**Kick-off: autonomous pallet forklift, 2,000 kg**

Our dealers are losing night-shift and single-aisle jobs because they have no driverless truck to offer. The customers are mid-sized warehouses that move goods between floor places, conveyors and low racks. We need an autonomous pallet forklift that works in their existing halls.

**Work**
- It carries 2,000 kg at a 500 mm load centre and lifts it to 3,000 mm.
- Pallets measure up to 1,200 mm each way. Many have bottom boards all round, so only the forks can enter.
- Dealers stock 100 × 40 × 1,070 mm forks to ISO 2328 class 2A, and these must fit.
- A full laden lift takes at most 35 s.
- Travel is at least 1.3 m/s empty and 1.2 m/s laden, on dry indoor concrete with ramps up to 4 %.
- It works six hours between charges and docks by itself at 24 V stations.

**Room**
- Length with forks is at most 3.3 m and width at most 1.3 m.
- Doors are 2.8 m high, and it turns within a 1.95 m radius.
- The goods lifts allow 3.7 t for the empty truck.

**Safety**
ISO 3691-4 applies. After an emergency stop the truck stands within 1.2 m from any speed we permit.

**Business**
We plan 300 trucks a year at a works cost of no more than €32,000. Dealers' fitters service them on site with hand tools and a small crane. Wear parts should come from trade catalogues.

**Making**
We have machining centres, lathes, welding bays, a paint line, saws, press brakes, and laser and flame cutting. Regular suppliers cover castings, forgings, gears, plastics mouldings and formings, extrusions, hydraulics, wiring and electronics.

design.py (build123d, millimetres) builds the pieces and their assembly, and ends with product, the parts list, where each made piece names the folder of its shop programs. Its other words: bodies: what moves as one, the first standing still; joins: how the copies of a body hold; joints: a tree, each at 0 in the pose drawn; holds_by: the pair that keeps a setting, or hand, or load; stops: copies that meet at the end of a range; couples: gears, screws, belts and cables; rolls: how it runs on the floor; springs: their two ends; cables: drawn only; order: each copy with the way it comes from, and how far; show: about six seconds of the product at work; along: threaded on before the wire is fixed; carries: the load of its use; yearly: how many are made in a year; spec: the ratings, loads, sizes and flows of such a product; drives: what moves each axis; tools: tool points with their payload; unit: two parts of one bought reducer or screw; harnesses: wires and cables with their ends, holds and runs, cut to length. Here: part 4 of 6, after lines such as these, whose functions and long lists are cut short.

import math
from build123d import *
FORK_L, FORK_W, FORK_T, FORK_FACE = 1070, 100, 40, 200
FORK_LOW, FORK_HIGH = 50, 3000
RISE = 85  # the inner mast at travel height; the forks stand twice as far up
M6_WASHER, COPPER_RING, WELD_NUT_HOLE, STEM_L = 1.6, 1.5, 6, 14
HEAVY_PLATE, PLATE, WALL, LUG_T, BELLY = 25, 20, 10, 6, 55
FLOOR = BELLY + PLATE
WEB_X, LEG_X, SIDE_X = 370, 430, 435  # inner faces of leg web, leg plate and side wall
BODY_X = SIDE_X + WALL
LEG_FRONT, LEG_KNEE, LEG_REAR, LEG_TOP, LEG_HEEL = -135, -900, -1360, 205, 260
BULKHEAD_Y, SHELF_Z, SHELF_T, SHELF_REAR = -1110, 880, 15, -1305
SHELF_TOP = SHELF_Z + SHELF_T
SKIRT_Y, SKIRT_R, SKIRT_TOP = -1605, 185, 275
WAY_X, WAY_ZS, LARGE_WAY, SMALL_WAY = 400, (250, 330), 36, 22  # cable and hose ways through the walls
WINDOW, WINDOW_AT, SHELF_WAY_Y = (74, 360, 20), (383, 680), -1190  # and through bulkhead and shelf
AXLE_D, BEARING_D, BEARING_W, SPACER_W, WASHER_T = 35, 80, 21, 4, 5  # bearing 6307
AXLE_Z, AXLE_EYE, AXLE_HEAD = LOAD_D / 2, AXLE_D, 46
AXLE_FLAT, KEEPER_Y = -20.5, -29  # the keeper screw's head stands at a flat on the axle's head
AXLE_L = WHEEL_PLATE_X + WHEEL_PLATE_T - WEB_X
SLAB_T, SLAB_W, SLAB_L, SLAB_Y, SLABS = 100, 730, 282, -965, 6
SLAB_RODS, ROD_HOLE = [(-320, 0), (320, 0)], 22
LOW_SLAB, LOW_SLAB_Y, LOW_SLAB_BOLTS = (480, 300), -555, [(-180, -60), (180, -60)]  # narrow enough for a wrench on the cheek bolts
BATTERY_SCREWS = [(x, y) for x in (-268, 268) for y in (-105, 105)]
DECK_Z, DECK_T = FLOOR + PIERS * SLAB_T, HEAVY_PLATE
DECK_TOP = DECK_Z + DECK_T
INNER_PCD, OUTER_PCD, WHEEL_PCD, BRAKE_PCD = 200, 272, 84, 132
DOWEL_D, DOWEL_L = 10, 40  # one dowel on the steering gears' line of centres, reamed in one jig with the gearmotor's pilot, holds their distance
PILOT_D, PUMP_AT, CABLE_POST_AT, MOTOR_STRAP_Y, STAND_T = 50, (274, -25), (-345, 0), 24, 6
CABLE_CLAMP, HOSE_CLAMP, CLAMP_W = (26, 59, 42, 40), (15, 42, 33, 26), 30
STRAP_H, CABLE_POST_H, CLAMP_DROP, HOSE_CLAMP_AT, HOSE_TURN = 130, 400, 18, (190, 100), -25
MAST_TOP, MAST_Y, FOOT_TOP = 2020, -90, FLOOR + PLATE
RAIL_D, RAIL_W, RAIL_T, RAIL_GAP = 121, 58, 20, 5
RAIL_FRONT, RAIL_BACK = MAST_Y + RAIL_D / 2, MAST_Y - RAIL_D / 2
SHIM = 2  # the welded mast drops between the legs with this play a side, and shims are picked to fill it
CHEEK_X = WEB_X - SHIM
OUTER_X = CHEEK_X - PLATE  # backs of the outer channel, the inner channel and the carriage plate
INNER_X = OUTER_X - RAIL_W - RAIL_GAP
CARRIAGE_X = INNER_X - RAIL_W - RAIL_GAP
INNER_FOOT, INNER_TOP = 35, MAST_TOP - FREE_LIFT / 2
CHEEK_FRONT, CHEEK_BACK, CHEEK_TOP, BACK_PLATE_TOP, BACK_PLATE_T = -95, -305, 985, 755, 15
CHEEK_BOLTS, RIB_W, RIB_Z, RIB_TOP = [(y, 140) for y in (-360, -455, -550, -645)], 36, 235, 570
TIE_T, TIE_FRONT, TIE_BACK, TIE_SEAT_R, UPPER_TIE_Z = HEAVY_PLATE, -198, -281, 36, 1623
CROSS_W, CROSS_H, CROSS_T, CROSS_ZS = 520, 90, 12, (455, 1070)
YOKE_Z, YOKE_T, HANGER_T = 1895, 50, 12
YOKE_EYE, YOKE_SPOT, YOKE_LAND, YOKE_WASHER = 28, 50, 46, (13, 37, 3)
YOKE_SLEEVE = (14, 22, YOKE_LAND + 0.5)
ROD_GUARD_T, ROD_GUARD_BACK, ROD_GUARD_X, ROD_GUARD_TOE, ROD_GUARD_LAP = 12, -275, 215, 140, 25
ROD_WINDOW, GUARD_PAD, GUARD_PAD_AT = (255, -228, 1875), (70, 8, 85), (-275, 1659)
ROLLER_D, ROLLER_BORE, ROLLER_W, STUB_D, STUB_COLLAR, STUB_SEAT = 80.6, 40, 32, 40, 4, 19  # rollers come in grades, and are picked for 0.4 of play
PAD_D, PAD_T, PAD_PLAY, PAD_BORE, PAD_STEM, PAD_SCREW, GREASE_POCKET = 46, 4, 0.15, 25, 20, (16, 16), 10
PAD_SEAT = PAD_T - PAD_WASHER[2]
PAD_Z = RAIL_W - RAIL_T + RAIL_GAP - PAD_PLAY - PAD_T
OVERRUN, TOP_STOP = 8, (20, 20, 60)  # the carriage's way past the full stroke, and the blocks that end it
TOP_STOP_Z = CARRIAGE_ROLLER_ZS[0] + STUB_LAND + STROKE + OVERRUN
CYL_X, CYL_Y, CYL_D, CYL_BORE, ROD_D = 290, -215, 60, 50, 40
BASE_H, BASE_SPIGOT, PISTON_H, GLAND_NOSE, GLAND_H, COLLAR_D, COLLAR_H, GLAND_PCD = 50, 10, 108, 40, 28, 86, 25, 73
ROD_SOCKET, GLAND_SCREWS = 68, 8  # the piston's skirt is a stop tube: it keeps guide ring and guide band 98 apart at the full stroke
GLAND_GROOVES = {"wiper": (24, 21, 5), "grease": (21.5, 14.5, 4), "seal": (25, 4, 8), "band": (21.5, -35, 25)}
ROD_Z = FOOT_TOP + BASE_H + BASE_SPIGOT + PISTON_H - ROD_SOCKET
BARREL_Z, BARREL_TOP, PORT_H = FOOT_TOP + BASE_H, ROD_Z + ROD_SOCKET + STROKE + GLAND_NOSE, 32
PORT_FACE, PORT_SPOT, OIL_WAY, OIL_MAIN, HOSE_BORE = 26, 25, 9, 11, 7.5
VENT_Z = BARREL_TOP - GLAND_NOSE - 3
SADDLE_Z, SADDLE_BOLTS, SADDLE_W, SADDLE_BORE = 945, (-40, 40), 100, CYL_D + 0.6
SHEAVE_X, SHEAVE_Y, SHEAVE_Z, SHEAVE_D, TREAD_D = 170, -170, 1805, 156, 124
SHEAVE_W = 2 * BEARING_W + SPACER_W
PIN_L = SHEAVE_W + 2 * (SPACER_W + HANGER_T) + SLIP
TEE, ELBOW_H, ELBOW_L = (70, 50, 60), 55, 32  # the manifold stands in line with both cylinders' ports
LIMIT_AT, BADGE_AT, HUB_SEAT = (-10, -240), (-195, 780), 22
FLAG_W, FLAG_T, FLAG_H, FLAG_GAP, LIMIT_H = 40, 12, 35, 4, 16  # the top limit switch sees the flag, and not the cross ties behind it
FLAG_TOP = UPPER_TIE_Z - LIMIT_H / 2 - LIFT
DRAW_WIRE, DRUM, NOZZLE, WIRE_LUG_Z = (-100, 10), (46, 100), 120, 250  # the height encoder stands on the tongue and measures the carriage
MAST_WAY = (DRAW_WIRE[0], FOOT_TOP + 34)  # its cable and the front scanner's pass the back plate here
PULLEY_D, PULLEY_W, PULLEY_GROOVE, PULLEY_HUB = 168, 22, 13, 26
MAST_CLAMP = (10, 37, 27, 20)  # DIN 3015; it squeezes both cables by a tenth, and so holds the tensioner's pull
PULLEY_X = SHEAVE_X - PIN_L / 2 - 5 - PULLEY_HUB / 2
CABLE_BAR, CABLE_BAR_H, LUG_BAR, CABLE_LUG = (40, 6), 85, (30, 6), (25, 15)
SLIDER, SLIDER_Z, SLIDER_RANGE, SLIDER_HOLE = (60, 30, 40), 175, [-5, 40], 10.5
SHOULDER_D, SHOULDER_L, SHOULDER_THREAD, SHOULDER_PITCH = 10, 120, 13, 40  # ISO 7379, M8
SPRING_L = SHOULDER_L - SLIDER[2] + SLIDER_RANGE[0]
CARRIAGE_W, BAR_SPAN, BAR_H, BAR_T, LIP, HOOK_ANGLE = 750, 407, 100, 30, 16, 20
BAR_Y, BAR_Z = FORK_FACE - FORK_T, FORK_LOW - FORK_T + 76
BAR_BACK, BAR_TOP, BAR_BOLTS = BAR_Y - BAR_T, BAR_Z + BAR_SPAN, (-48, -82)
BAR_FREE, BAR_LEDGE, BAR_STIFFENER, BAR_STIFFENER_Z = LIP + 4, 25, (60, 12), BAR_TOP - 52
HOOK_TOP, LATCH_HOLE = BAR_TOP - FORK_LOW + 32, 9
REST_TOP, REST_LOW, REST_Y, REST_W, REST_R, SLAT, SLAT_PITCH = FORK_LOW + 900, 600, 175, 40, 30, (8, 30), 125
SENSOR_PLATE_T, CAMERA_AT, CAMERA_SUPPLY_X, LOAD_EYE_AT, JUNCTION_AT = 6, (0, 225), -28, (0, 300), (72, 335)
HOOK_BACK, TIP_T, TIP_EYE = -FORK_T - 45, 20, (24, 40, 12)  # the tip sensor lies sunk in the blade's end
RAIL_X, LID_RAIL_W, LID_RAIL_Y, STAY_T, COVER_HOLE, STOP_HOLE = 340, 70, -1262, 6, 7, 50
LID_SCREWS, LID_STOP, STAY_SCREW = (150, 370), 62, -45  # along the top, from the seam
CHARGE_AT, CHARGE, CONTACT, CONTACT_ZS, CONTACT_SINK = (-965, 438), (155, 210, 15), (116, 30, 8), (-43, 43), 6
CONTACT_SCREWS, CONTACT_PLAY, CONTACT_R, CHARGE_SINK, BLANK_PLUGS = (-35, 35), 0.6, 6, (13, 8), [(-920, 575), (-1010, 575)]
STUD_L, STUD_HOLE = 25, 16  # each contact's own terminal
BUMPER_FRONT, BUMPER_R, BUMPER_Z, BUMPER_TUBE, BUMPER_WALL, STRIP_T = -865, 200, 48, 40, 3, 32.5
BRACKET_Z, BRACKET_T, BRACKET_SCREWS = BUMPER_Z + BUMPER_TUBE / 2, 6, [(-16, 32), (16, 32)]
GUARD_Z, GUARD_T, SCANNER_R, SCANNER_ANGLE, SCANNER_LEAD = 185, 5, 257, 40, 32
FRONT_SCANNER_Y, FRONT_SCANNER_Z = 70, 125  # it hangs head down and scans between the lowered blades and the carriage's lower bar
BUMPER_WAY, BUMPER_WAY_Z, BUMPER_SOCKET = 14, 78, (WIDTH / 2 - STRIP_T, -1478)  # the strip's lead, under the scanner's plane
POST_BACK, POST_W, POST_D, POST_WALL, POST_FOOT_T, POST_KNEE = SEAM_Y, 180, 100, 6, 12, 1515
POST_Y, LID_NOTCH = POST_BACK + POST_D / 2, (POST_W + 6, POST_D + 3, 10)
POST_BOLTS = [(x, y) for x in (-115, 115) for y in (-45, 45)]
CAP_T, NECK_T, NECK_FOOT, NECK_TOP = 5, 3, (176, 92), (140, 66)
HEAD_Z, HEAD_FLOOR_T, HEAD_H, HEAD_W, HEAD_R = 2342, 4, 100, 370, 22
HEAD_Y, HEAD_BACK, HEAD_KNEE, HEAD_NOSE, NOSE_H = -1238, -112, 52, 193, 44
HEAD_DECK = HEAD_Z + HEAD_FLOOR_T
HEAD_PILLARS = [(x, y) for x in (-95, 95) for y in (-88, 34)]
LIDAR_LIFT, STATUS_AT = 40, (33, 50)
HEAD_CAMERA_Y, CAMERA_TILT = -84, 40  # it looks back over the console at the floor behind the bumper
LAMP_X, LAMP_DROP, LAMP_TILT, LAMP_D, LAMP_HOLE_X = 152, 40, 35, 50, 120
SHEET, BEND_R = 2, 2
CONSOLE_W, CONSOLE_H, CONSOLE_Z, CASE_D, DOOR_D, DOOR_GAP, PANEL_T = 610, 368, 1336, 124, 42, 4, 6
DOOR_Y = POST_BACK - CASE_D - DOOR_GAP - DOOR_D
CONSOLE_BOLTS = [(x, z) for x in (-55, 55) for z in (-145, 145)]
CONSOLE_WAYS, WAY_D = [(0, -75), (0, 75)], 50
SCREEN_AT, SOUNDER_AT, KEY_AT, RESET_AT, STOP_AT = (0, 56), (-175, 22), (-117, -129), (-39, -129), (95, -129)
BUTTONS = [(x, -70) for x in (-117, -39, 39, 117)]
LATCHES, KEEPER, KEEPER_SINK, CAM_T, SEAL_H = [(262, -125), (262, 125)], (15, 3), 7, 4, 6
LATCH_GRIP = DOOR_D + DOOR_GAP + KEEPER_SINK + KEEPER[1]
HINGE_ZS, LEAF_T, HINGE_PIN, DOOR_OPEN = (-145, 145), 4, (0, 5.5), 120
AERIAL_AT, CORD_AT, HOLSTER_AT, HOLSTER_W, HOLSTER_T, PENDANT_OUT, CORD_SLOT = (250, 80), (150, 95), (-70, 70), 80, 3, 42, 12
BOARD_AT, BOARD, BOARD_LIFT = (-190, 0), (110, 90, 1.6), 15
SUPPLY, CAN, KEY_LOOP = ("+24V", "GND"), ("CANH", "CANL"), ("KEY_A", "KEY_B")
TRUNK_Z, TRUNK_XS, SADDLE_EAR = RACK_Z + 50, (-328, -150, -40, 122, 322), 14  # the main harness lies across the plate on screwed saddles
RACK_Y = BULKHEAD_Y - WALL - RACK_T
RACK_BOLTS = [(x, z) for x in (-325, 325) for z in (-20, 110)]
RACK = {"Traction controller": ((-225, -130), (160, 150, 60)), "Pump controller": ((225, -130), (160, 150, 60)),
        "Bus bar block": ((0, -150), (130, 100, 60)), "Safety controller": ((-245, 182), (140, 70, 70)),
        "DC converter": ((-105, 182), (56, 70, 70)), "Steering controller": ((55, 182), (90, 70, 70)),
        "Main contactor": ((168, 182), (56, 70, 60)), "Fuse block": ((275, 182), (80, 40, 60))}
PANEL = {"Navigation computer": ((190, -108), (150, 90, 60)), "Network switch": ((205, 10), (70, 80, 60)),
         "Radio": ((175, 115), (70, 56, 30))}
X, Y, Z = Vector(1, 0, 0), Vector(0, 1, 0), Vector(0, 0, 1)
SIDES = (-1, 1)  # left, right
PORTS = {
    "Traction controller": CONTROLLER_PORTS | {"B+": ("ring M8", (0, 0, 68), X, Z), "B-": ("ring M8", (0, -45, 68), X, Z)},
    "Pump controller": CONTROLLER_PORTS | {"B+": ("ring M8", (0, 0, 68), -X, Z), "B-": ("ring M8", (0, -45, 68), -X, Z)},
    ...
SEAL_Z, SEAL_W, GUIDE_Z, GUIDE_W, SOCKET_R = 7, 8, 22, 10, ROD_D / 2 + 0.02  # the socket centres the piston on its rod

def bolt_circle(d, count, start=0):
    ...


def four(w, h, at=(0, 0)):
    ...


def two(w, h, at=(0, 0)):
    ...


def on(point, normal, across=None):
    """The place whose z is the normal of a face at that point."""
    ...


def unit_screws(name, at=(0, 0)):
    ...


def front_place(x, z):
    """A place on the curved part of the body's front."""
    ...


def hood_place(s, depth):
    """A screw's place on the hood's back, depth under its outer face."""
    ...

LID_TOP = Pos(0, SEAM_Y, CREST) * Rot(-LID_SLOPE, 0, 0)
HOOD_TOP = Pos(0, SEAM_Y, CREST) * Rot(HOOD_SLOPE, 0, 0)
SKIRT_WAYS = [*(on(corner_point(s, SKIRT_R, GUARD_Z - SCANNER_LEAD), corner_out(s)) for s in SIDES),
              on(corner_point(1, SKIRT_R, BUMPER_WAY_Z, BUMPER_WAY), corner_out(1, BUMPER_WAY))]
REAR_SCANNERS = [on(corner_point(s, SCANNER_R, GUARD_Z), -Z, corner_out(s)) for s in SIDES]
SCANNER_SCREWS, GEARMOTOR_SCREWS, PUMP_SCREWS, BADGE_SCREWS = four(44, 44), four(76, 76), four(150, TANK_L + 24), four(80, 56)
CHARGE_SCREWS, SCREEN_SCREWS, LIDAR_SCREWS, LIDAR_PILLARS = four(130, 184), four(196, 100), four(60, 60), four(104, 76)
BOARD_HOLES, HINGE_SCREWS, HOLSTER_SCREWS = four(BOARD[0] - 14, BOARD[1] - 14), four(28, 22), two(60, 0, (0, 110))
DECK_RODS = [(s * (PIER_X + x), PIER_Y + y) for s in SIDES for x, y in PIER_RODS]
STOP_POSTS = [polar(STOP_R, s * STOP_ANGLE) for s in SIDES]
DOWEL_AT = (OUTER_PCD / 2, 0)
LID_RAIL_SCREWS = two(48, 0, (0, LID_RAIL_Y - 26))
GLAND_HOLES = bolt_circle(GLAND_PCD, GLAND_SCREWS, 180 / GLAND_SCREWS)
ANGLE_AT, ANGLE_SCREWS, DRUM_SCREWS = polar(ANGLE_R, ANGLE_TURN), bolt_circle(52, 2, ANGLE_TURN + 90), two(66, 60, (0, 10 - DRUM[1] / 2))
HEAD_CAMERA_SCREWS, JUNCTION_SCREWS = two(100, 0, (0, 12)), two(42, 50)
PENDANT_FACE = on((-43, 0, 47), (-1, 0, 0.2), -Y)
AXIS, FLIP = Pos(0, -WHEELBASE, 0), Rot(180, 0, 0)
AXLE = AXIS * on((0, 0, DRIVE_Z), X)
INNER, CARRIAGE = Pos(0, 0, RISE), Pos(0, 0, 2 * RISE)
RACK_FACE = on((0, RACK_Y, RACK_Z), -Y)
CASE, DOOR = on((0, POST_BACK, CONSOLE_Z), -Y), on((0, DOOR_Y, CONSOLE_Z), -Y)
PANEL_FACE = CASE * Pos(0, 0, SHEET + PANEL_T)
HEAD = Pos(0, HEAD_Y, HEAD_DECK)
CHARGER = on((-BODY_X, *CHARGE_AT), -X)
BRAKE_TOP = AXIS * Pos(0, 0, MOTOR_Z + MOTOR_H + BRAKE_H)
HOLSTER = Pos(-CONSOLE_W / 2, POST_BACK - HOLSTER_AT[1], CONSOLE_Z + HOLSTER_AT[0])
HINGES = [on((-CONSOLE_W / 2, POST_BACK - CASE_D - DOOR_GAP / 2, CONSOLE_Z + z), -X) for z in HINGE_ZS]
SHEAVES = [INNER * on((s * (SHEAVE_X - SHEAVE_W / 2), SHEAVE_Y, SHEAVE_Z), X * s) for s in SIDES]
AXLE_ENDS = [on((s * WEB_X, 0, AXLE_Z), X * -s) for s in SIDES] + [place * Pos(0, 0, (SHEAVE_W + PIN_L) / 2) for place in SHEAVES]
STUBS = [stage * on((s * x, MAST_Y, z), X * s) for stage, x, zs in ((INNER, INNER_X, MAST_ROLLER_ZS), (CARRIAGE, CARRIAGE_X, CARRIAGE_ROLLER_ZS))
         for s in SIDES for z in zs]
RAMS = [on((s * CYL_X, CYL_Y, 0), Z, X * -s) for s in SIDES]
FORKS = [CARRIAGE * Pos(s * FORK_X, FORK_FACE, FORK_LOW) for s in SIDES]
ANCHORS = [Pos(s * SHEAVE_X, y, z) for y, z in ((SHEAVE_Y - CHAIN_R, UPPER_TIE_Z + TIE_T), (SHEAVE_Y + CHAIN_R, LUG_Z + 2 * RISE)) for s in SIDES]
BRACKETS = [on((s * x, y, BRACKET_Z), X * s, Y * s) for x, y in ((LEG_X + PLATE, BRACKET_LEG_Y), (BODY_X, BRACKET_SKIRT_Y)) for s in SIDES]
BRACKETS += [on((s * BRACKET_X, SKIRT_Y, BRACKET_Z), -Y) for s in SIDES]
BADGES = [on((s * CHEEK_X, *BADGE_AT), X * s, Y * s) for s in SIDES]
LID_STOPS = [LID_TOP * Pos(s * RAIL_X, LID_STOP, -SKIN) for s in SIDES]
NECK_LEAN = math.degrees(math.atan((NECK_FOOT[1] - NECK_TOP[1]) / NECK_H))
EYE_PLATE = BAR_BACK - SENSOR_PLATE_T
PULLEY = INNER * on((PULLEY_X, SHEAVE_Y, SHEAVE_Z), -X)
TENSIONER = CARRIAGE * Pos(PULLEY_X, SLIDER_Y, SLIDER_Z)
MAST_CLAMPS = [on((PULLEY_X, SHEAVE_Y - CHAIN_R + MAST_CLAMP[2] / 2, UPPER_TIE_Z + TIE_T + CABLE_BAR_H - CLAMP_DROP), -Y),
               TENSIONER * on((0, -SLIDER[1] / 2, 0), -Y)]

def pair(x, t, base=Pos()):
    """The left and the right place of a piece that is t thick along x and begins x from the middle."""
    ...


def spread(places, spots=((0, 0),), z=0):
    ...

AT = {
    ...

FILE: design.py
    **{name: [RACK_FACE * Pos(*at)] for name, (at, _) in RACK.items()},
    "Mast foot": [Pos(0, 0, FLOOR)],
    "Outer rail": [on((s * OUTER_X, MAST_Y, BELLY), Z, Y * s) for s in SIDES],
    "Mast cheek": pair(OUTER_X, PLATE),
    "Back plate": [Pos(0, CHEEK_BACK, 0)],
    "Back rib": pair(OUTER_X - BACK_PLATE_T, BACK_PLATE_T, Pos(0, CHEEK_BACK, 0)),
    "Mast shim": pair(CHEEK_X, SHIM),
    "Mast tie": [Pos(0, 0, z) for z in (CHEEK_TOP, UPPER_TIE_Z)],
    "Mast crown": [Pos(0, 0, MAST_TOP)],
    "Rod guard": [Pos()],
    "Left rod guard": [Pos()],
    "Guard pad": [Pos(GUARD_PAD_AT[0], ROD_GUARD_BACK - GUARD_PAD[1] / 2, GUARD_PAD_AT[1])],
    "Grab rail": [Pos(12 - OUTER_X, RAIL_FRONT, 345)],
    "Cylinder saddle": [on((s * CYL_X, CYL_Y, SADDLE_Z), Z, X * s) for s in SIDES],
    "Data plate": BADGES[:1],
    "Mast hub": BADGES[1:],
    "Height encoder": [Pos(*DRAW_WIRE, FLOOR)],
    "Top limit switch": [on((*LIMIT_AT, UPPER_TIE_Z), -Z)],
    "Cylinder base": spread(RAMS, z=FOOT_TOP),
    "Cylinder barrel": spread(RAMS, z=BARREL_Z),
    "Cylinder collar": spread(RAMS, z=BARREL_TOP - COLLAR_H),
    "Cylinder gland": spread(RAMS, z=BARREL_TOP),
    "Guide band": spread(RAMS, z=BARREL_TOP + GLAND_GROOVES["band"][1] + 0.1),
    "Rod seal": spread(RAMS, z=BARREL_TOP + GLAND_GROOVES["seal"][1] + 1),
    "Rod wiper": spread(RAMS, z=BARREL_TOP + GLAND_GROOVES["wiper"][1]),
    "Yoke sleeve": spread(RAMS, z=YOKE_Z + RISE),
    "Yoke washer": spread(RAMS, z=YOKE_Z + RISE + YOKE_SLEEVE[2]),
    "Piston rod": spread(RAMS, z=ROD_Z + RISE),
    "Piston": spread(RAMS, z=ROD_Z + RISE + ROD_SOCKET - PISTON_H),
    "Burst valve": [place * on((PORT_FACE, 0, FOOT_TOP + PORT_H), X) for place in RAMS],
    "Breather": [place * on((CYL_D / 2, 0, VENT_Z), X) for place in RAMS],
    "Oil manifold": [Pos(0, CYL_Y, FOOT_TOP)],
    "Hose adapter": [on((s * TEE[0] / 2, CYL_Y, FOOT_TOP + PORT_H), X * s) for s in SIDES],
    "Hose elbow": [Pos(0, CYL_Y, FOOT_TOP + TEE[2])],

    "Inner rail": [INNER * on((s * INNER_X, MAST_Y, INNER_FOOT), Z, Y * s) for s in SIDES],
    "Cross tie": [INNER * Pos(0, RAIL_BACK - CROSS_T / 2, z + CROSS_H / 2) for z in CROSS_ZS],
    "Limit flag": [INNER * Pos(LIMIT_AT[0], RAIL_BACK - CROSS_T - FLAG_T / 2, FLAG_TOP - FLAG_H)],
    "Flag stem": [INNER * Pos(LIMIT_AT[0], RAIL_BACK - CROSS_T / 2, 0)],
    "Cable bar": [Pos(PULLEY_X, MAST_CLAMPS[0].position.Y + CABLE_BAR[1] / 2, UPPER_TIE_Z + TIE_T)],
    "Cable lug": [TENSIONER * Pos(0, 0, SPRING_L + (SLIDER[2] + CABLE_LUG[1]) / 2)],
    "Tensioner slider": [TENSIONER],
    "Tensioner spring": spread([TENSIONER], two(SHOULDER_PITCH, 0), SLIDER[2] / 2),
    "Cable keeper": [Pos(PULLEY.position)],
    "Cable pulley": [PULLEY],
    "Pulley hub": [PULLEY * Pos(0, 0, -PULLEY_HUB / 2)],
    "Mast clamp": MAST_CLAMPS,
    "Top stop": [INNER * Pos(s * (INNER_X - RAIL_W - TOP_STOP[0] / 2), RAIL_BACK + TOP_STOP[1] / 2, TOP_STOP_Z) for s in SIDES],
    "Mast yoke": [INNER * Pos(0, 0, YOKE_Z)],
    "Sheave hanger": [place for x in (SHEAVE_X - PIN_L / 2, SHEAVE_X + PIN_L / 2 - HANGER_T) for place in pair(x, HANGER_T, INNER * Pos(0, SHEAVE_Y, SHEAVE_Z))],
    "Chain sheave": SHEAVES,
    "Sheave pin": spread(SHEAVES, z=(SHEAVE_W - PIN_L) / 2),
    "Leaf chain": ANCHORS,
    "Chain anchor": ANCHORS,
    "Anchor nut": ANCHORS + [place * Pos(0, 0, -t) * FLIP for place, t in zip(ANCHORS, (TIE_T, TIE_T, PLATE, PLATE))],
    "Roller stub": STUBS,
    "Roller inner ring": spread(STUBS, z=STUB_COLLAR),
    "Roller outer ring": spread(STUBS, z=STUB_COLLAR),
    "Thrust pad": spread(STUBS, z=PAD_Z),
    "Thrust washer": spread(STUBS, z=PAD_Z + PAD_SEAT),
    "Carriage plate": pair(CARRIAGE_X - PLATE, PLATE, CARRIAGE),
    "Carriage bar": [CARRIAGE * Pos(0, BAR_Y, BAR_TOP), CARRIAGE * Pos(0, BAR_Y, BAR_Z) * Rot(0, 180, 0)],
    "Bar stiffener": [CARRIAGE * Pos(0, BAR_BACK - BAR_STIFFENER[0] / 2, BAR_STIFFENER_Z)],
    "Chain lug": [place * on((0, 0, 0), Z, X * s) for s, place in zip(SIDES, ANCHORS[2:])],
    "Sensor plate": [CARRIAGE * Pos(0, BAR_BACK, 0)],
    "Wire lug": [CARRIAGE * Pos(*DRAW_WIRE, WIRE_LUG_Z)],
    "Wire eye": [CARRIAGE * Pos(*DRAW_WIRE, WIRE_LUG_Z - LUG_BAR[1] / 2) * FLIP],
    "Junction box": [CARRIAGE * on((JUNCTION_AT[0], EYE_PLATE, JUNCTION_AT[1]), -Y)],
    "Fork": FORKS,
    "Fork latch": spread(FORKS, [(0, -FORK_T - LIP / 2)], HOOK_TOP),
    "Backrest side": pair(CARRIAGE_W / 2, WALL, CARRIAGE),
    "Backrest rail": [CARRIAGE * Pos(0, REST_Y, REST_LOW - WALL / 2)],
    "Backrest bow": [CARRIAGE * Pos(0, REST_Y, 0)],
    "Backrest slat": [CARRIAGE * Pos(k * SLAT_PITCH, REST_Y, REST_LOW) for k in range(-2, 3)],
    "Pallet camera": [CARRIAGE * on((CAMERA_AT[0], BAR_BACK, CAMERA_AT[1]), Y)],
    "Load sensor": [CARRIAGE * on((LOAD_EYE_AT[0], BAR_BACK, LOAD_EYE_AT[1]), Y)],
    "Fork tip sensor": spread(FORKS, [(0, FORK_L - 5)], -TIP_T / 2),
    "Pallet": [CARRIAGE * Pos(0, FORK_FACE + 22, FORK_LOW)],
    "Rear hood": [Pos()],
    "Top lid": [Pos()],
    "Lid rail": [Pos(s * RAIL_X, 0, 0) for s in SIDES],
    "Hood stay": [Pos(s * RAIL_X, 0, 0) for s in SIDES],
    "Cover washer": [place for s in SIDES for place in (hood_place(s, 0), HOOD_TOP * Pos(s * RAIL_X, STAY_SCREW), *(LID_TOP * Pos(s * RAIL_X, y) for y in LID_SCREWS))],
    "Charging plate": [CHARGER],
    "Charging plate washer": spread([CHARGER], CHARGE_SCREWS, CHARGE[2] - CHARGE_SINK[1]),
    "Charging contact": spread([CHARGER], [(0, z) for z in CONTACT_ZS], CHARGE[2] - CONTACT_SINK),
    "Contact stud": [CHARGER * Pos(0, z, CHARGE[2] - CONTACT_SINK) * FLIP for z in CONTACT_ZS],
    "Blanking plug": [on((-BODY_X, *spot), -X) for spot in BLANK_PLUGS],
    "Large grommet": [front_place(WAY_X, z) for z in WAY_ZS],
    "Small grommet": SKIRT_WAYS,
    "Shelf grommet": [Pos(s * RAIL_X, SHELF_WAY_Y, SHELF_TOP) for s in SIDES],
    "Mast grommet": [on((MAST_WAY[0], CHEEK_BACK, MAST_WAY[1]), -Y)],
    "Console grommet": spread([PANEL_FACE], CONSOLE_WAYS),
    "Window trim": [on((s * WINDOW_AT[0], BULKHEAD_Y, WINDOW_AT[1]), Y) for s in SIDES],
    "Bumper rail": [Pos(0, 0, BUMPER_Z)],
    "Bumper strip": [Pos(0, 0, BUMPER_Z)],
    "Bumper bracket": BRACKETS,
    "Safety scanner": [*REAR_SCANNERS, on((0, FRONT_SCANNER_Y, FRONT_SCANNER_Z), -Z, Y)],
    "Post foot": [Pos(0, POST_Y, SHELF_TOP)],
    "Post tube": [Pos(0, POST_Y, SHELF_TOP + POST_FOOT_T)],
    "Post cap": [Pos(0, POST_Y, POST_KNEE)],
    "Post neck": [Pos(0, POST_BACK, POST_KNEE + CAP_T)],
    "Post face": [Pos(0, POST_BACK + NECK_FOOT[1] - NECK_T, POST_KNEE + CAP_T) * Rot(NECK_LEAN, 0, 0)],
    "Head floor": [Pos(0, HEAD_Y, HEAD_Z)],
    "Head band": [HEAD],
    "Head lid": [HEAD],
    "Lid pillar": spread([HEAD], HEAD_PILLARS),
    "Lidar pillar": spread([HEAD], LIDAR_PILLARS),
    "Lidar plate": [HEAD * Pos(0, 0, LIDAR_LIFT)],
    "Navigation lidar": [HEAD * Pos(0, 0, LIDAR_LIFT + NECK_T)],
    "Obstacle camera": [HEAD * Pos(0, HEAD_CAMERA_Y, 0)],
    "Status lamp": [HEAD * on((s * HEAD_W / 2, *STATUS_AT), X * s) for s in SIDES],
    "Lamp bracket": [Pos(s * LAMP_X, HEAD_Y, HEAD_Z) for s in SIDES],
    "Line lamp": [Pos(s * LAMP_X, HEAD_Y, HEAD_Z - LAMP_DROP) * Rot(0, 180 - s * LAMP_TILT, 0) for s in SIDES],
    "Console case": [CASE],
    "Console panel": [PANEL_FACE],
    "Console door": [DOOR * FLIP],
    **{name: [PANEL_FACE * Pos(*at)] for name, (at, _) in PANEL.items()},
    "Interface board": [PANEL_FACE * Pos(*BOARD_AT, BOARD_LIFT)],
    "Board pillar": spread([PANEL_FACE * Pos(*BOARD_AT)], BOARD_HOLES),
    "Case leaf": HINGES,
    "Door leaf": HINGES,
    "Door seal": [CASE * Pos(0, 0, CASE_D)],
    "Latch keeper": [Pos(CONSOLE_W / 2 - SHEET - KEEPER[0] / 2, POST_BACK - CASE_D + KEEPER_SINK + KEEPER[1] / 2, CONSOLE_Z)],
    "Door latch": spread([DOOR], LATCHES),
    "Latch handle": spread([DOOR], LATCHES),
    "Latch cam": spread([DOOR], LATCHES, -LATCH_GRIP - CAM_T),
    "Screen": [DOOR * Pos(*SCREEN_AT)],
    "Sounder": [DOOR * Pos(*SOUNDER_AT)],
    "Push button": spread([DOOR], BUTTONS),
    "Key switch": [DOOR * Pos(*KEY_AT)],
    "Reset button": [DOOR * Pos(*RESET_AT)],
    "Stop disc": [DOOR * Pos(*STOP_AT)],
    "Stop collar": LID_STOPS,
    "Stop button": spread([*LID_STOPS, DOOR * Pos(*STOP_AT)], z=SHEET),
    "Aerial": [CASE * on((AERIAL_AT[0], CONSOLE_H / 2, AERIAL_AT[1]), Y)],
    "Cord gland": [CASE * on((CORD_AT[0], -CONSOLE_H / 2, CORD_AT[1]), -Y)],
    "Pendant holster": [HOLSTER],
    "Pendant": [HOLSTER * Pos(-PENDANT_OUT, 0, 0)],
}
PANEL_DEVICES = ("Sounder", "Push button", "Key switch", "Reset button")
AT["Cable clamp"] = [AT[stand][0] * on((x, 0, height - CLAMP_DROP), out) for stand, x, height, out in
                     (("Motor cable strap", -STAND_T, STRAP_H, -X), ("Cable post", 0, CABLE_POST_H, X))]
AT |= {
    "Scanner window": AT["Safety scanner"],
    "Lidar window": AT["Navigation lidar"],
    "Screen glass": AT["Screen"],
    "Pendant keypad": [AT["Pendant"][0] * PENDANT_FACE],
    "Pendant key": spread([AT["Pendant"][0] * PENDANT_FACE], four(28, 26)),
    "Cylinder strap": AT["Cylinder saddle"],
    "Piston seal": spread(AT["Piston"], z=SEAL_Z + 1),
    "Guide ring": spread(AT["Piston"], z=GUIDE_Z + 0.1),
    "Door nut": spread([place * FLIP for name in ("Door latch", *PANEL_DEVICES, "Stop disc") for place in AT[name]], z=SHEET),
    "Panel nut": spread([place * FLIP for name in ("Aerial", "Cord gland", "Status lamp") for place in AT[name]], z=SHEET) + spread([place * FLIP for place in LID_STOPS], z=STAY_T),
    "Ballast rod": spread([Pos(0, SLAB_Y, BELLY) * FLIP], SLAB_RODS),
    "Drive plate rod": [Pos(x, y, BELLY) * FLIP for x, y in DECK_RODS],
    "Rod nut": spread(AT["Battery"], SLAB_RODS) + spread([Pos()], DECK_RODS, DECK_TOP),
    "Ballast bolt": spread(AT["Low ballast"], LOW_SLAB_BOLTS, SLAB_T),
    "Battery screw": spread(AT["Battery"], BATTERY_SCREWS, 7),
    "Axle bolt": spread(AXLE_ENDS, z=WASHER_T),
    "Keeper screw": [on((s * (WEB_X + AXLE_L), KEEPER_Y, AXLE_Z), X * s) for s in SIDES],
    "Slewing screw": spread([AXIS], [*bolt_circle(OUTER_PCD, 6, 30), *STOP_POSTS], DECK_TOP),
    "Slewing dowel": spread([AXIS], [DOWEL_AT], DECK_TOP - DOWEL_L),
    "Gearbox screw": spread(AT["Slewing inner ring"], bolt_circle(INNER_PCD, 6, 30), 15),
    "Wheel bolt": [place * FLIP for place in spread([AXLE], bolt_circle(WHEEL_PCD, 5), 5)],
    "Motor screw": spread(AT["Traction stator"], bolt_circle(INNER_PCD, 6), 12),
    "Brake screw": spread(AT["Traction brake"], bolt_circle(BRAKE_PCD, 3, 90), 18),
    "Encoder screw": spread([BRAKE_TOP], two(68, 0), 3),
    "Strap screw": spread(AT["Motor cable strap"] + AT["Cable post"], two(0, 24, (28, 0)), STAND_T),
    "Gearmotor screw": spread(AT["Steering gearmotor"], GEARMOTOR_SCREWS, 10),
    "Angle encoder screw": spread(AT["Angle encoder"], ANGLE_SCREWS, DECK_T),
    "Cable clamp screw": spread(AT["Cable clamp"], two(CABLE_CLAMP[3], 0), CABLE_CLAMP[2]),
    "Hose clamp screw": spread(AT["Hose clamp"], two(HOSE_CLAMP[3], 0), HOSE_CLAMP[2]),
    "Mast clamp screw": spread(MAST_CLAMPS, two(MAST_CLAMP[3], 0), MAST_CLAMP[2]),
    "Tensioner screw": [place * FLIP for place in spread(AT["Tensioner spring"], z=SPRING_L)],
    "Tensioner stop": spread(AT["Cable lug"], z=CABLE_LUG[1] / 2),
    "Pulley bolt": spread([PULLEY], z=PULLEY_HUB / 2),
    "Pinion bolt": spread(AT["Pinion washer"], z=WASHER_T),
    "Pump screw": spread(AT["Pump unit"], PUMP_SCREWS, 6),
    "Plate screw": spread([RACK_FACE], RACK_BOLTS),
    "Controller screw": [place for name in RACK for place in spread(AT[name], unit_screws(name), 6)],
    "Cheek bolt": [on((s * OUTER_X, y, z), X * -s) for s in SIDES for y, z in CHEEK_BOLTS],
    "Saddle bolt": [on((s * CHEEK_X, CYL_Y + y, SADDLE_Z), X * s) for s in SIDES for y in SADDLE_BOLTS],
    "Base screw": [place * FLIP for place in spread(RAMS, z=FLOOR + 0.5)],
    "Gland screw": spread(AT["Cylinder gland"], GLAND_HOLES, GLAND_H),
    "Sealing ring": [place * FLIP for place in spread(AT["Piston"], z=20)],
    "Piston screw": [place * FLIP for place in spread(AT["Piston"], z=20 - COPPER_RING)],
    "Yoke screw": spread(AT["Yoke washer"], z=YOKE_WASHER[2]),
    "Manifold screw": spread(AT["Oil manifold"], two(44, 36), TEE[2]),
    "Data plate screw": spread(AT["Data plate"], BADGE_SCREWS, SHEET),
    "Hub screw": spread(AT["Mast hub"], BADGE_SCREWS, HUB_SEAT),
    "Mast sensor screw": spread(AT["Top limit switch"], two(44, 0), 3),
    "Height encoder screw": spread(AT["Height encoder"], DRUM_SCREWS, 6),
    **{piece: [place * FLIP for place in spread(AT["Thrust pad"], z=-PAD_STEM - k * PAD_SCREW[1])] for k, piece in enumerate(("Pad screw", "Pad lock screw"), 1)},
    "Backrest bolt": [CARRIAGE * on((s * (CARRIAGE_W / 2 + WALL), BAR_Y - BAR_T / 2, BAR_TOP + z), X * s) for s in SIDES for z in BAR_BOLTS],
    "Carriage sensor screw": spread(AT["Pallet camera"], two(96, 0), 3) + spread(AT["Load sensor"], two(44, 0), 3) + spread(AT["Junction box"], JUNCTION_SCREWS, 3),
    "Lid rail screw": spread(AT["Lid rail"], LID_RAIL_SCREWS, SHELF_TOP + STAY_T),
    "Cover screw": spread(AT["Cover washer"], z=M6_WASHER),
    "Charging plate screw": spread(AT["Charging plate washer"], z=M6_WASHER),
    "Contact screw": spread(AT["Charging contact"], [(x, 0) for x in CONTACT_SCREWS], CONTACT[2] - 0.5),
    "Contact nut": [place * FLIP for place in spread([CHARGER], [(x, z) for z in CONTACT_ZS for x in CONTACT_SCREWS])],
    "Bumper bolt": spread(BRACKETS, BRACKET_SCREWS, BRACKET_T),
    "Scanner screw": spread([place * FLIP for place in REAR_SCANNERS], SCANNER_SCREWS, GUARD_T),
    "Front scanner screw": spread([AT["Safety scanner"][2] * FLIP], SCANNER_SCREWS, LUG_T),
    "Post screw": spread(AT["Post foot"], POST_BOLTS, POST_FOOT_T),
    "Console screw": spread([PANEL_FACE], CONSOLE_BOLTS),
    "Panel screw": [place for name in PANEL for place in spread(AT[name], unit_screws(name), 3)] + spread(AT["Interface board"], BOARD_HOLES, BOARD[2]),
    "Screen screw": spread([AT["Screen"][0] * FLIP], SCREEN_SCREWS, SHEET),
    "Cam screw": [place * FLIP for place in AT["Latch cam"]],
    "Hinge screw": spread(HINGES, HINGE_SCREWS, LEAF_T),
    "Holster screw": [HOLSTER * on((-HOLSTER_T, y, z), -X) for y, z in HOLSTER_SCREWS],
    "Holster nut": [HOLSTER * on((SHEET, y, z), X) for y, z in HOLSTER_SCREWS],
    "Case weld nut": [on(place.position, X, Z) for place in spread(HINGES, HINGE_SCREWS[2:], -SHEET)],
    "Door weld nut": [on(place.position, X, Z) for place in spread(HINGES, HINGE_SCREWS[:2], -SHEET)],
    "Lidar screw": spread([AT["Lidar plate"][0] * FLIP], LIDAR_SCREWS),
    "Head screw": spread(AT["Navigation lidar"], LIDAR_PILLARS) + spread(AT["Obstacle camera"], HEAD_CAMERA_SCREWS, 3),
    "Lamp bracket screw": spread([place * FLIP for place in AT["Lamp bracket"]], two(0, 24), SHEET),
    "Lamp screw": [place * on((0, s * (LAMP_D / 2 + 2 + SHEET), 0), Y * s) for place in AT["Line lamp"] for s in SIDES],
    "Head lid screw": spread([HEAD], HEAD_PILLARS, HEAD_H + SHEET),
}


# ======== Wiring
#
# Supply rails
#   B+     battery, 24 V, through the 250 A fuse and the main contactor to the bus bars: traction, pump and (50 A outlet) steering controllers;
#          the steering takes 29 A at its rated torque and speed, and 45 A at its peak
#   AUX    the battery's 15 A outlet: the DC converter alone, 6.1 A, and 7.4 A from an empty battery
#   RELAY  the battery's 10 A outlet: the converter's key relay, 3.8 A, which feeds KSI and COILS through a 5 A fuse each
#   KSI    the three controllers' logic, 0.9 A, from which they charge their own capacitors before the contactor closes
#   COILS  through the safety controller's relays, the brake's two coils and the lowering valve's, 2.9 A
#   VIN    DC converter, 24 V 6 A, switched on by the key: safety controller with its scanners, encoders and mast hub, interface board
#   +24V   interface board, behind its 5 A fuse: computer, switch, radio, screen, lamps, sounder, pendant
# The battery's own relay keeps the charging contacts dead until it is docked.
# Amps on power leads are r.m.s. values over the hardest ten minutes. The battery gives 65 A in laden travel, 180 A on a ramp, and
# 210 A for the 30 s of a laden lift, in which the truck may only creep; over a shift, with its waits and empty runs, 29 A.
# Loads and sensors: their driver or input, and their harness
#   traction motor, first brake stage and encoder: traction controller, "Traction";  second brake stage: safety controller, "Traction"
#   steering motor and encoder: steering controller, "Steering motor"
#   pump motor, lowering valve and the pressure sensor that weighs the load: pump controller, "Pump" and "Pump valve"
#   main contactor and its mirror contact, the drives' safe torque off, three stop buttons in a two-channel chain, bumper, top limit,
#   and three scanners with their field inputs: safety controller, "Main" and "Door"
#   speed, steering angle and fork height, by which it picks the fields and finds a slack chain: safety controller, "Traction" and "Main"
#   pallet camera, load and fork tip sensors, all fed through the junction box: mast hub, "Mast";  lidar and obstacle camera: switch, "Head"
# Stopping
#   The safety controller allows 1.5 m/s empty; laden, 1.38 body first and 0.8 forks first. Scanners stop the truck on the motor's ramp (SS1).
#   Stop buttons, bumper and faults drop both brake stages, 6.7 kN at the tyre, but for a laden truck going forks first: its drive wheel
#   grips with 4.1 kN, so the first stage stops it with 3.4 kN, still rolling and steering, and the second follows 1.5 s later.
#   The second stage's output is buffered, so that it keeps this delay when the supply fails.

def place_of(copy):
    piece, number = copy.rsplit("-", 1)
    return AT[piece][int(number) - 1]


LOW_TIE_TOP, TIE_LOOP_Y, DOOR_INSIDE, PANEL_Y = CHEEK_TOP + TIE_T, TIE_BACK + 19, DOOR_Y + SHEET, POST_BACK - SHEET - PANEL_T
HANDS = {1: "left", 2: "right"}
# Each tie: the copy that carries its mount, the point on it, that face's normal, the way of the bundle, and the bundle's radius.
# Saddles are screwed on, loops are welded on before painting, and only the light wires in head and console lie on adhesive mounts.
TIES = {
    "Tie saddle": {f"trunk {n}": ("Controller plate-1", (x, RACK_Y, TRUNK_Z), -Y, X, 11) for n, x in enumerate(TRUNK_XS, 1)},
    "Tie loop": {
        "left wall": ("Left wall-1", (-SIDE_X, -1200, 590), X, Z, 5),
        "left deck": ("Drive plate-1", (-260, -1300, DECK_TOP), Z, Y, 5),
        "left deck edge": ("Drive plate-1", (-260, -1520, DECK_TOP), Z, Y, 4),
        "left skirt": ("Skirt-1", (-240, SKIRT_Y + WALL, 245), Y, Z, 4),
        "right wall": ("Right wall-1", (SIDE_X, -1200, 590), -X, Z, 5),
        "right deck": ("Drive plate-1", (160, -1300, DECK_TOP), Z, Y, 5),
        "right deck edge": ("Drive plate-1", (160, -1520, DECK_TOP), Z, Y, 5),
        "skirt": ("Skirt-1", (160, SKIRT_Y + WALL, 245), Y, Z, 5),
        "low skirt": ("Skirt-1", (250, SKIRT_Y + WALL, 120), Y, X, 3),
        "bay": ("Right wall-1", (SIDE_X, -980, 680), -X, (0, 1, -1), 7),
        "bay charge": ("Left wall-1", (-SIDE_X, -965, 650), X, Z, 10),
        "leg rear": ("Leg cap-2", (410, -560, LEG_TOP), Z, Y, 7),
        "leg front": ("Leg cap-2", (410, -340, LEG_TOP), Z, Y, 5),
        "cheek low": ("Mast cheek-2", (CHEEK_X, -195, 360), X, Z, 5),
        "cheek middle": ("Mast cheek-2", (CHEEK_X, -195, 590), X, Z, 5),
        **{f"back plate {n}": ("Back plate-1", (x, CHEEK_BACK, 150), -Y, X, 6) for n, x in enumerate((235, 35), 1)},
        "mast foot": ("Mast foot-1", (MAST_WAY[0], -185, FOOT_TOP), Z, Y, 5),
        "cheek high": ("Mast cheek-2", (CHEEK_X, CYL_Y, CHEEK_TOP - 11), X, Z, 6),
        "low tie right": ("Mast tie-1", (245, TIE_LOOP_Y, LOW_TIE_TOP), Z, X, 6),
        "low tie middle": ("Mast tie-1", (30, TIE_LOOP_Y, LOW_TIE_TOP), Z, X, 3),
        "low tie left": ("Mast tie-1", (-235, TIE_LOOP_Y, LOW_TIE_TOP), Z, X, 3),
        **{f"{hand} rail {level}": (f"Outer rail-{n}", (SIDES[n - 1] * 333, RAIL_BACK, z), -Y, Z, r)
           for (n, hand), r in zip(HANDS.items(), (3, 5)) for level, z in (("low", 1180), ("high", 1460))},
        **{f"upper tie {hand}": ("Mast tie-2", (s * 245, TIE_LOOP_Y, UPPER_TIE_Z), -Z, X, r) for s, hand, r in zip(SIDES, HANDS.values(), (3, 5))},
        "upper tie edge": ("Mast tie-2", (PULLEY_X, TIE_BACK, UPPER_TIE_Z + TIE_T / 2), -Y, Z, 5),
        "carriage": ("Carriage plate-2", (CARRIAGE_X - PLATE, 20, 130 + 2 * RISE), -X, Y, 5)},
    "Tie mount": {
        **{f"head {hand}": ("Head floor-1", (s * 78, HEAD_Y, HEAD_DECK), Z, X, 4) for s, hand in zip(SIDES, HANDS.values())},
        "panel low": ("Console panel-1", (-75, PANEL_Y, CONSOLE_Z - 120), -Y, X, 4),
        "panel middle": ("Console panel-1", (-60, PANEL_Y, CONSOLE_Z), -Y, X, 4),
        "case side": ("Console case-1", (SHEET - CONSOLE_W / 2, POST_BACK - 85, CONSOLE_Z + 60), X, Z, 6),
        "door hinge": ("Console door-1", (-255, DOOR_INSIDE, CONSOLE_Z + 20), Y, Z, 6),
        **{f"door {n}": ("Console door-1", (x, DOOR_INSIDE, CONSOLE_Z - 100), Y, X, 4) for n, x in enumerate((-170, -78, 5), 1)}}}
MOUNTS = {name: (f"{piece}-{k + 1}", *tie) for piece, some in TIES.items() for k, (name, tie) in enumerate(some.items())}
AT |= {piece: [on(point, normal, along if piece != "Tie loop" else normal.cross(Vector(along))) for _, point, normal, along, _ in some.values()]
       for piece, some in TIES.items()}
AT["Saddle screw"] = spread(AT["Tie saddle"], [(0, SADDLE_EAR)], 1.5)
WIRED = "Fork latch-2"  # the harnesses are laid after this copy, before the covers go on
BENCH = f"Saddle screw-{len(TRUNK_XS)}"  # the power links are bolted on after this one, while the controller plate lies on the bench
RACKED = f"Plate screw-{len(RACK_BOLTS)}"  # and the leads to battery and pump after this one, before tank and motor stand in the wrench's way


def ties(*names):
    return {name: {"tie": mount, "at": list(Vector(point) + normal * (5 + r)), "along": list(Vector(along).normalized())}
            for name, (mount, _, point, normal, along, r) in MOUNTS.items() if name in names}


def clamped(copy, height):
    """A hold in the bore of a screwed clamp."""
    bore = place_of(copy) * Pos(0, 0, height)
    return {"by": copy, "at": list(bore.position), "along": list(bore.y_axis.direction)}


def port(piece, name, number=1, **more):
    """A harness end on a socket or terminal of a bought unit."""
    kind, mouth, out, *stud = PORTS[piece][name]
    end = AT[piece][number - 1] * on(mouth, out, *stud)
    return {"on": f"{piece}-{number}", "by": kind, "at": list(end.position), "out": list(end.z_axis.direction), "row": list(end.x_axis.direction), **more}


def header(ref):
    return {"board": "Interface board-1", "ref": ref}


def breakout(at, along):
    return {"at": at, "along": list(along)}


def sleeved(*via):
    return {"via": via, "cover": "braid"}


SENSOR_PINS = (1, 3, 4, 2)  # IEC 61076-2, M8 and M12: plus, 0 V, first and second signal
POWER_AMPS, STEERING_AMPS = 110, 29
COLOURS = ("brown", "blue", "black", "white", "grey", "pink", "green", "yellow", "red", "violet")


def wires(a, first_a, b, first_b, nets, size, amps):
    """Single wires between pins that follow each other at both ends."""
    return [[net, f"{a}.{first_a + k}", f"{b}.{first_b + k}", f"{size} {COLOURS[k]}", amps] for k, net in enumerate(nets)]


def cable(kind, d, a, first_a, b, first_b, nets, amps=0.05):
    """A cable whose cores follow each other from a first pin, or take the sensor pins."""
    pin = lambda first, k: str(first[k] if first == SENSOR_PINS else first + k)
    return {"kind": kind, "d": d, "from": a, "to": b, "cores": [[net, pin(first_a, k), pin(first_b, k), COLOURS[k], amps] for k, net in enumerate(nets)]}


def can_link(a, first_a, b, first_b):
    return cable("2x0.34 twisted pair cable", 3.6, a, first_a, b, first_b, CAN)


def ethernet(a, b):
    return {"kind": "Cat6 flexible cable", "d": 5.5, "from": a, "to": b, "amps": 0.4}


def sensor_cable(a, first_a, b, *signals):
    return cable(f"{2 + len(signals)}x0.25 robot cable", 4.4, a, first_a, b, SENSOR_PINS, ("VIN", "GND", *signals), 0.2)


def encoder_cable(first, end):
    """Supply and CANopen Safety, on the M12 pins of CiA 303."""
    return cable("4x0.25 screened twisted pair cable", 5.3, "in", first, end, 2, ("VIN", "GND", f"{end.upper()}_H", f"{end.upper()}_L"), 0.1)


def harness(name, ends, runs, holds=None, after=WIRED, **conductors):
    stops = [stop for run in runs for stop in (run["via"] if isinstance(run, dict) else run)]
    return {"name": name, "after": after, "ends": ends, "holds": ties(*stops) | (holds or {}), "runs": runs, **conductors}


def lead(name, a, b, way, net, colour, after=BENCH):
    return harness(name, {"a": a, "b": b}, [["a", *way, "b"]], after=after, wires=[[net, "a.1", "b.1", f"50 mm2 {colour} flex", POWER_AMPS]])


def oil_line(name, a, b, runs, kind, d, holds=None):
    return harness(name, {"a": a, "b": b}, runs, holds, cables=[{"kind": kind, "d": d, "from": "a", "to": "b"}])


def contact_ring(number, out):
    seat = AT["Contact stud"][number - 1] * Pos(0, 0, STUD_L)
    return {"on": f"Contact stud-{number}", "by": "ring M8", "at": list(seat.position), "out": list(out.normalized()), "row": list(X)}

POWER = [
    harness("Battery", {"battery": port("Battery", "main", after=WIRED), "fuse": port("Fuse block", "in"), "bus": port("Bus bar block", "-in")},
            [["battery", 165, "window"], ["window", 205, [378, -1175, 820], "fuse"], ["window", 675, [340, -1222, 750], [110, -1222, 650], [20, -1212, 560], "bus"]],
            {"window": breakout([385, -1060, 800], Y)}, RACKED,
            wires=[["BAT+", "battery.1", "fuse.1", "50 mm2 red flex", POWER_AMPS], ["B-", "battery.2", "bus.1", "50 mm2 black flex", POWER_AMPS]]),
    lead("Fuse link", port("Fuse block", "out"), port("Main contactor", "in"), [63], "FUSED", "red"),
    lead("Bus feed", port("Main contactor", "out"), port("Bus bar block", "+in"), [360], "B+", "red"),
    *(lead(f"{drive} B{pole}", port("Bus bar block", pole + drive.lower()), port(f"{drive} controller", f"B{pole}"), [165], f"B{pole}", colour)
      for drive in ("Traction", "Pump") for pole, colour in (("+", "red"), ("-", "black"))),
    # The lugs are bolted to the charging plate on the bench, and the plug goes in and out through the wall's window.
    # The plus lead is bent inward, clear of the window's edge and of the minus contact.
    harness("Charging", {"battery": port("Battery", "charge", after=WIRED), "plus": contact_ring(2, Z), "minus": contact_ring(1, 2 * Z + Y)},
            [["battery", 245, [-400, -935, 770], "bay charge"], {"via": ["bay charge", 255, [-400, -985, 560], [-400, -985, 480], "plus"], "dressed": True},
             ["bay charge", 220, [-420, -922, 490], "minus"]],
            {name: tie | {"after": WIRED} for name, tie in ties("bay charge").items()}, "Contact stud-2",
            wires=[["CHARGE+", "battery.1", "plus.1", "35 mm2 red flex", 80], ["CHARGE-", "battery.2", "minus.1", "35 mm2 black flex", 80]])]
DRIVES = [
    harness("Traction", {**{f"motor {phase}": port("Traction stator", phase) for phase in "UVW"}, **{phase: port("Traction controller", phase) for phase in "UVW"},
                         "brake": port("Traction brake", "lead"), "encoder": port("Traction encoder", "lead"), "aux": port("Traction controller", "aux"),
                         "safe encoder": port("Traction encoder", "safe lead"), "speed": port("Safety controller", "speed")},
            [["motor U", 245, "strap"], ["motor V", 245, "strap"], ["motor W", 245, "strap"], ["brake", 135, "strap"], ["encoder", 95, "strap"], ["safe encoder", 95, "strap"],
             ["strap", 585, [-165, -1360, 975], "cable post"],
             ["cable post", 280, "U"], ["cable post", 295, "V"], ["cable post", 320, "W"], ["cable post", 290, "aux"], ["cable post", 265, "speed"]],
            {name: clamped(f"Cable clamp-{n}", CABLE_CLAMP[2] / 2) for n, name in enumerate(("strap", "cable post"), 1)},
            wires=[*([phase, f"{phase}.1", f"motor {phase}.1", "50 mm2 black flex", POWER_AMPS] for phase in "UVW"),
                   *wires("aux", 1, "brake", 1, ("BRAKE1+", "BRAKE1-"), "0.5 mm2 flex", 0.85), *wires("speed", 5, "brake", 3, ("BRAKE2+", "BRAKE2-"), "0.5 mm2 flex", 0.85)],
            cables=[cable("4x0.34 screened robot cable", 5.3, "aux", 3, "encoder", 1, ("+5V", "0V", "A", "B")),
                    cable("4x0.34 screened robot cable", 5.3, "speed", 1, "safe encoder", 1, ("VIN", "GND", "SPEED_A", "SPEED_B"))]),
    *(lead(f"Pump {phase}", port("Pump controller", phase), port("Pump unit", phase, after=WIRED), [265], f"PUMP_{phase}", "black", RACKED) for phase in "UVW"),
    harness("Pump valve", {"aux": port("Pump controller", "aux"), "valve": port("Pump unit", "valve"), "pressure": port("Pump unit", "pressure", exit=list(-X), row=list(Y))},
            [["aux", 300, "valve"], ["aux", 275, "pressure"]],
            cables=[cable("2x0.75 cable", 5.5, "aux", 1, "valve", 1, ("VALVE+", "VALVE-"), 1.2),
                    cable("3x0.5 cable", 5.1, "aux", 3, "pressure", SENSOR_PINS, ("+12V", "0V", "PRESSURE"))]),
    harness("Steering supply", {"bus": port("Bus bar block", "steering"), "drive": port("Steering controller", "supply")}, [["bus", 220, [8, -1172, TRUNK_Z], "drive"]],
            wires=wires("bus", 1, "drive", 1, ("B+", "B-"), "AWG10 silicone", STEERING_AMPS)),
    harness("Steering motor", {"drive": port("Steering controller", "motor"), "encoder": port("Steering controller", "encoder"), "motor": port("Steering gearmotor", "lead")},
            [["drive", 110, "fork"], ["encoder", 140, "fork"], sleeved("fork", 280, [-120, -1310, 750], "motor")], {"fork": breakout([-10, -1226, 712], (0.8, 0.6, 0))},
            wires=wires("drive", 1, "motor", 1, ("STEER_U", "STEER_V", "STEER_W"), "AWG10 silicone", STEERING_AMPS),
            cables=[cable("4x0.25 screened cable", 5.3, "encoder", 1, "motor", 4, ("+5V", "0V", "DATA+", "DATA-"))])]
HOSES = [
    oil_line("Lift hose", port("Pump unit", "oil"), port("Hose elbow", "oil"),
             [sleeved("a", 1145, [378, -1115, 615], [WAY_X, -950, 430], [WAY_X, -770, WAY_ZS[0]], [WAY_X, -700, WAY_ZS[0]], [330, -560, 235], "ballast"),
              ["ballast", 320, [55, -385, 205], "b"]],
             "black wire-braid hydraulic hose EN 857 1SC DN8, 215 bar, least bend radius 85", 15, {"ballast": clamped("Hose clamp-1", HOSE_CLAMP[2] / 2)}),
    *(oil_line(f"{hand.title()} cylinder pipe", port("Hose adapter", "oil", n), port("Burst valve", "oil", n) | {"on": f"Cylinder base-{n}", "drawn": f"Burst valve-{n}"},
               [["a", 163, "b"]], "straight grey steel hydraulic tube with flat-face ends, 350 bar", 12) for n, hand in HANDS.items())]
SCANNERS, CONTROLLERS = ("left", "right", "front"), ("traction", "pump", "steering")
MAIN = harness(
    "Main",
    {**{name: port("Safety controller", name) for name in ("in", "out", "scanners")}, "converter": port("DC converter", "plug"), "feed": port("DC converter", "feed"),
     "battery": port("Battery", "aux"), "battery can": port("Battery", "can"),
     "traction": port("Traction controller", "signal"), "pump": port("Pump controller", "signal"), "steering": port("Steering controller", "signal"),
     "coil": port("Main contactor", "coil"), "left stop": port("Stop button", "plug", 1), "right stop": port("Stop button", "plug", 2),
     **{f"{where} scanner": port("Safety scanner", "plug", n) for n, where in enumerate(SCANNERS, 1)}, "bumper": port("Bumper strip", "plug"),
     "height": port("Height encoder", "plug"), "angle": port("Angle encoder", "plug", exit=list(-X), row=list(Y)),
     "hub": port("Mast hub", "supply"), "hub net": port("Mast hub", "net"), "board": header("J1"), "switch": port("Network switch", "mast")},
    [sleeved("trunk 1", 179, "trunk 2", 111, "trunk 3", 163, "trunk 4", 201, "trunk 5"),
     ["trunk 1", 185, "in"], ["trunk 1", 195, "scanners"], ["trunk 2", 115, "out"], ["trunk 2", 100, "traction"], ["trunk 2", 130, "converter"], ["trunk 2", 125, "feed"],
     ["trunk 4", 120, "steering"], ["trunk 4", 100, "coil"], ["trunk 5", 130, "pump"], sleeved("trunk 1", 255, [-385, -1105, 715], [-350, -1035, 765], "battery"),
     ["trunk 1", 285, [-380, -1105, 755], [-350, -1035, 810], "battery can"],
     sleeved("trunk 1", 400, [-375, -1170, 750], [-RAIL_X, SHELF_WAY_Y, SHELF_Z], "left stop"), sleeved("trunk 5", 395, [365, -1160, 750], [RAIL_X, SHELF_WAY_Y, SHELF_Z], "right stop"),
     ["trunk 1", 200, [-385, -1165, 680], "left wall", 315, [-340, -1220, 450], "left deck", 221, "left deck edge",
      215, [-255, -1580, 385], "left skirt", 260, [-290, -1572, 160], [-365, -1520, 153], "left scanner"],
     ["left deck", 205, "angle"],
     sleeved("trunk 5", 185, "right wall", 445, [360, -1218, 440], [200, -1222, 418], "right deck", 221, "right deck edge", 220, [160, -1580, 385], "skirt"),
     ["skirt", 340, [260, -1572, 160], [365, -1520, 153], "right scanner"],
     ["skirt", 175, "low skirt", 300, [365, -1535, 100], [408, -1462, BUMPER_WAY_Z], "bumper"],
     sleeved("trunk 5", 230, [385, -1115, 700], "bay", 690, [410, -850, 420], [WAY_X, -750, WAY_ZS[1]], [WAY_X, -705, WAY_ZS[1]], "leg rear",
             221, "leg front", 240, "cheek low", 231, "cheek middle"),
     ["cheek middle", 95, "hub"], ["cheek middle", 95, "hub net"],
     sleeved("leg rear", 350, [360, -440, 228], [300, -345, 170], "back plate 1", 201, "back plate 2", 295, [-50, -345, 140], [MAST_WAY[0], CHEEK_BACK, MAST_WAY[1]], "mast foot"),
     ["mast foot", 265, [-20, -85, 90], "front scanner"], ["mast foot", 60, "height"],
     sleeved("trunk 3", 670, [-15, -1180, 770], [-15, -1215, SHELF_Z], [0, -1205, 1180], [0, POST_BACK, CONSOLE_Z - 75], "console"),
     sleeved("console", 225, [-80, -1360, 1280], "board"), ["console", 190, [50, -1345, 1290], "switch"]],
    {"console": breakout([0, PANEL_Y - 18, CONSOLE_Z - 75], Y)},
    wires=[*wires("battery", 1, "feed", 1, ("AUX", "B-"), "AWG14", 7.4), *wires("battery", 3, "feed", 3, ("RELAY", "B-"), "AWG14", 3.8),
           *wires("converter", 3, "board", 1, ("VIN", "GND"), "AWG20", 3), *wires("converter", 7, "board", 9, KEY_LOOP, "AWG22", 0.01),
           *(["KSI", f"converter.{9 + k}", f"{drive}.7", "AWG20 orange", 0.3] for k, drive in enumerate(CONTROLLERS)),
           ["COILS", "converter.1", "out.13", "AWG20 red", 2.9], ["B-", "converter.2", "out.18", "AWG20 black", 0.85],
           ["BRAKE_FEED", "out.14", "traction.8", "AWG20 violet", 0.85], ["VALVE_FEED", "out.15", "pump.8", "AWG20 violet", 1.2],
           *wires("out", 16, "coil", 3, ("MIRROR_A", "MIRROR_B"), "AWG20", 0.01),
           *wires("converter", 5, "in", 1, ("VIN", "GND"), "AWG20", 2.4), *wires("out", 1, "coil", 1, ("COIL", "GND"), "AWG20", 0.6),
           *(wire for k, drive in enumerate(CONTROLLERS) for wire in wires("out", 3 + 2 * k, drive, 1, (f"{drive.upper()}_ENABLE", "GND"), "AWG20", 0.05)),
           *([f"STOP_{channel}{n}", a, b, "AWG24 yellow", 0.02] for channel, k in (("A", 0), ("B", 2)) for n, (a, b) in enumerate((
               (f"in.{7 + k}", f"left stop.{1 + k}"), (f"left stop.{2 + k}", f"right stop.{1 + k}"),
               (f"right stop.{2 + k}", f"board.{5 + k}"), (f"board.{6 + k}", f"in.{8 + k}"))))],
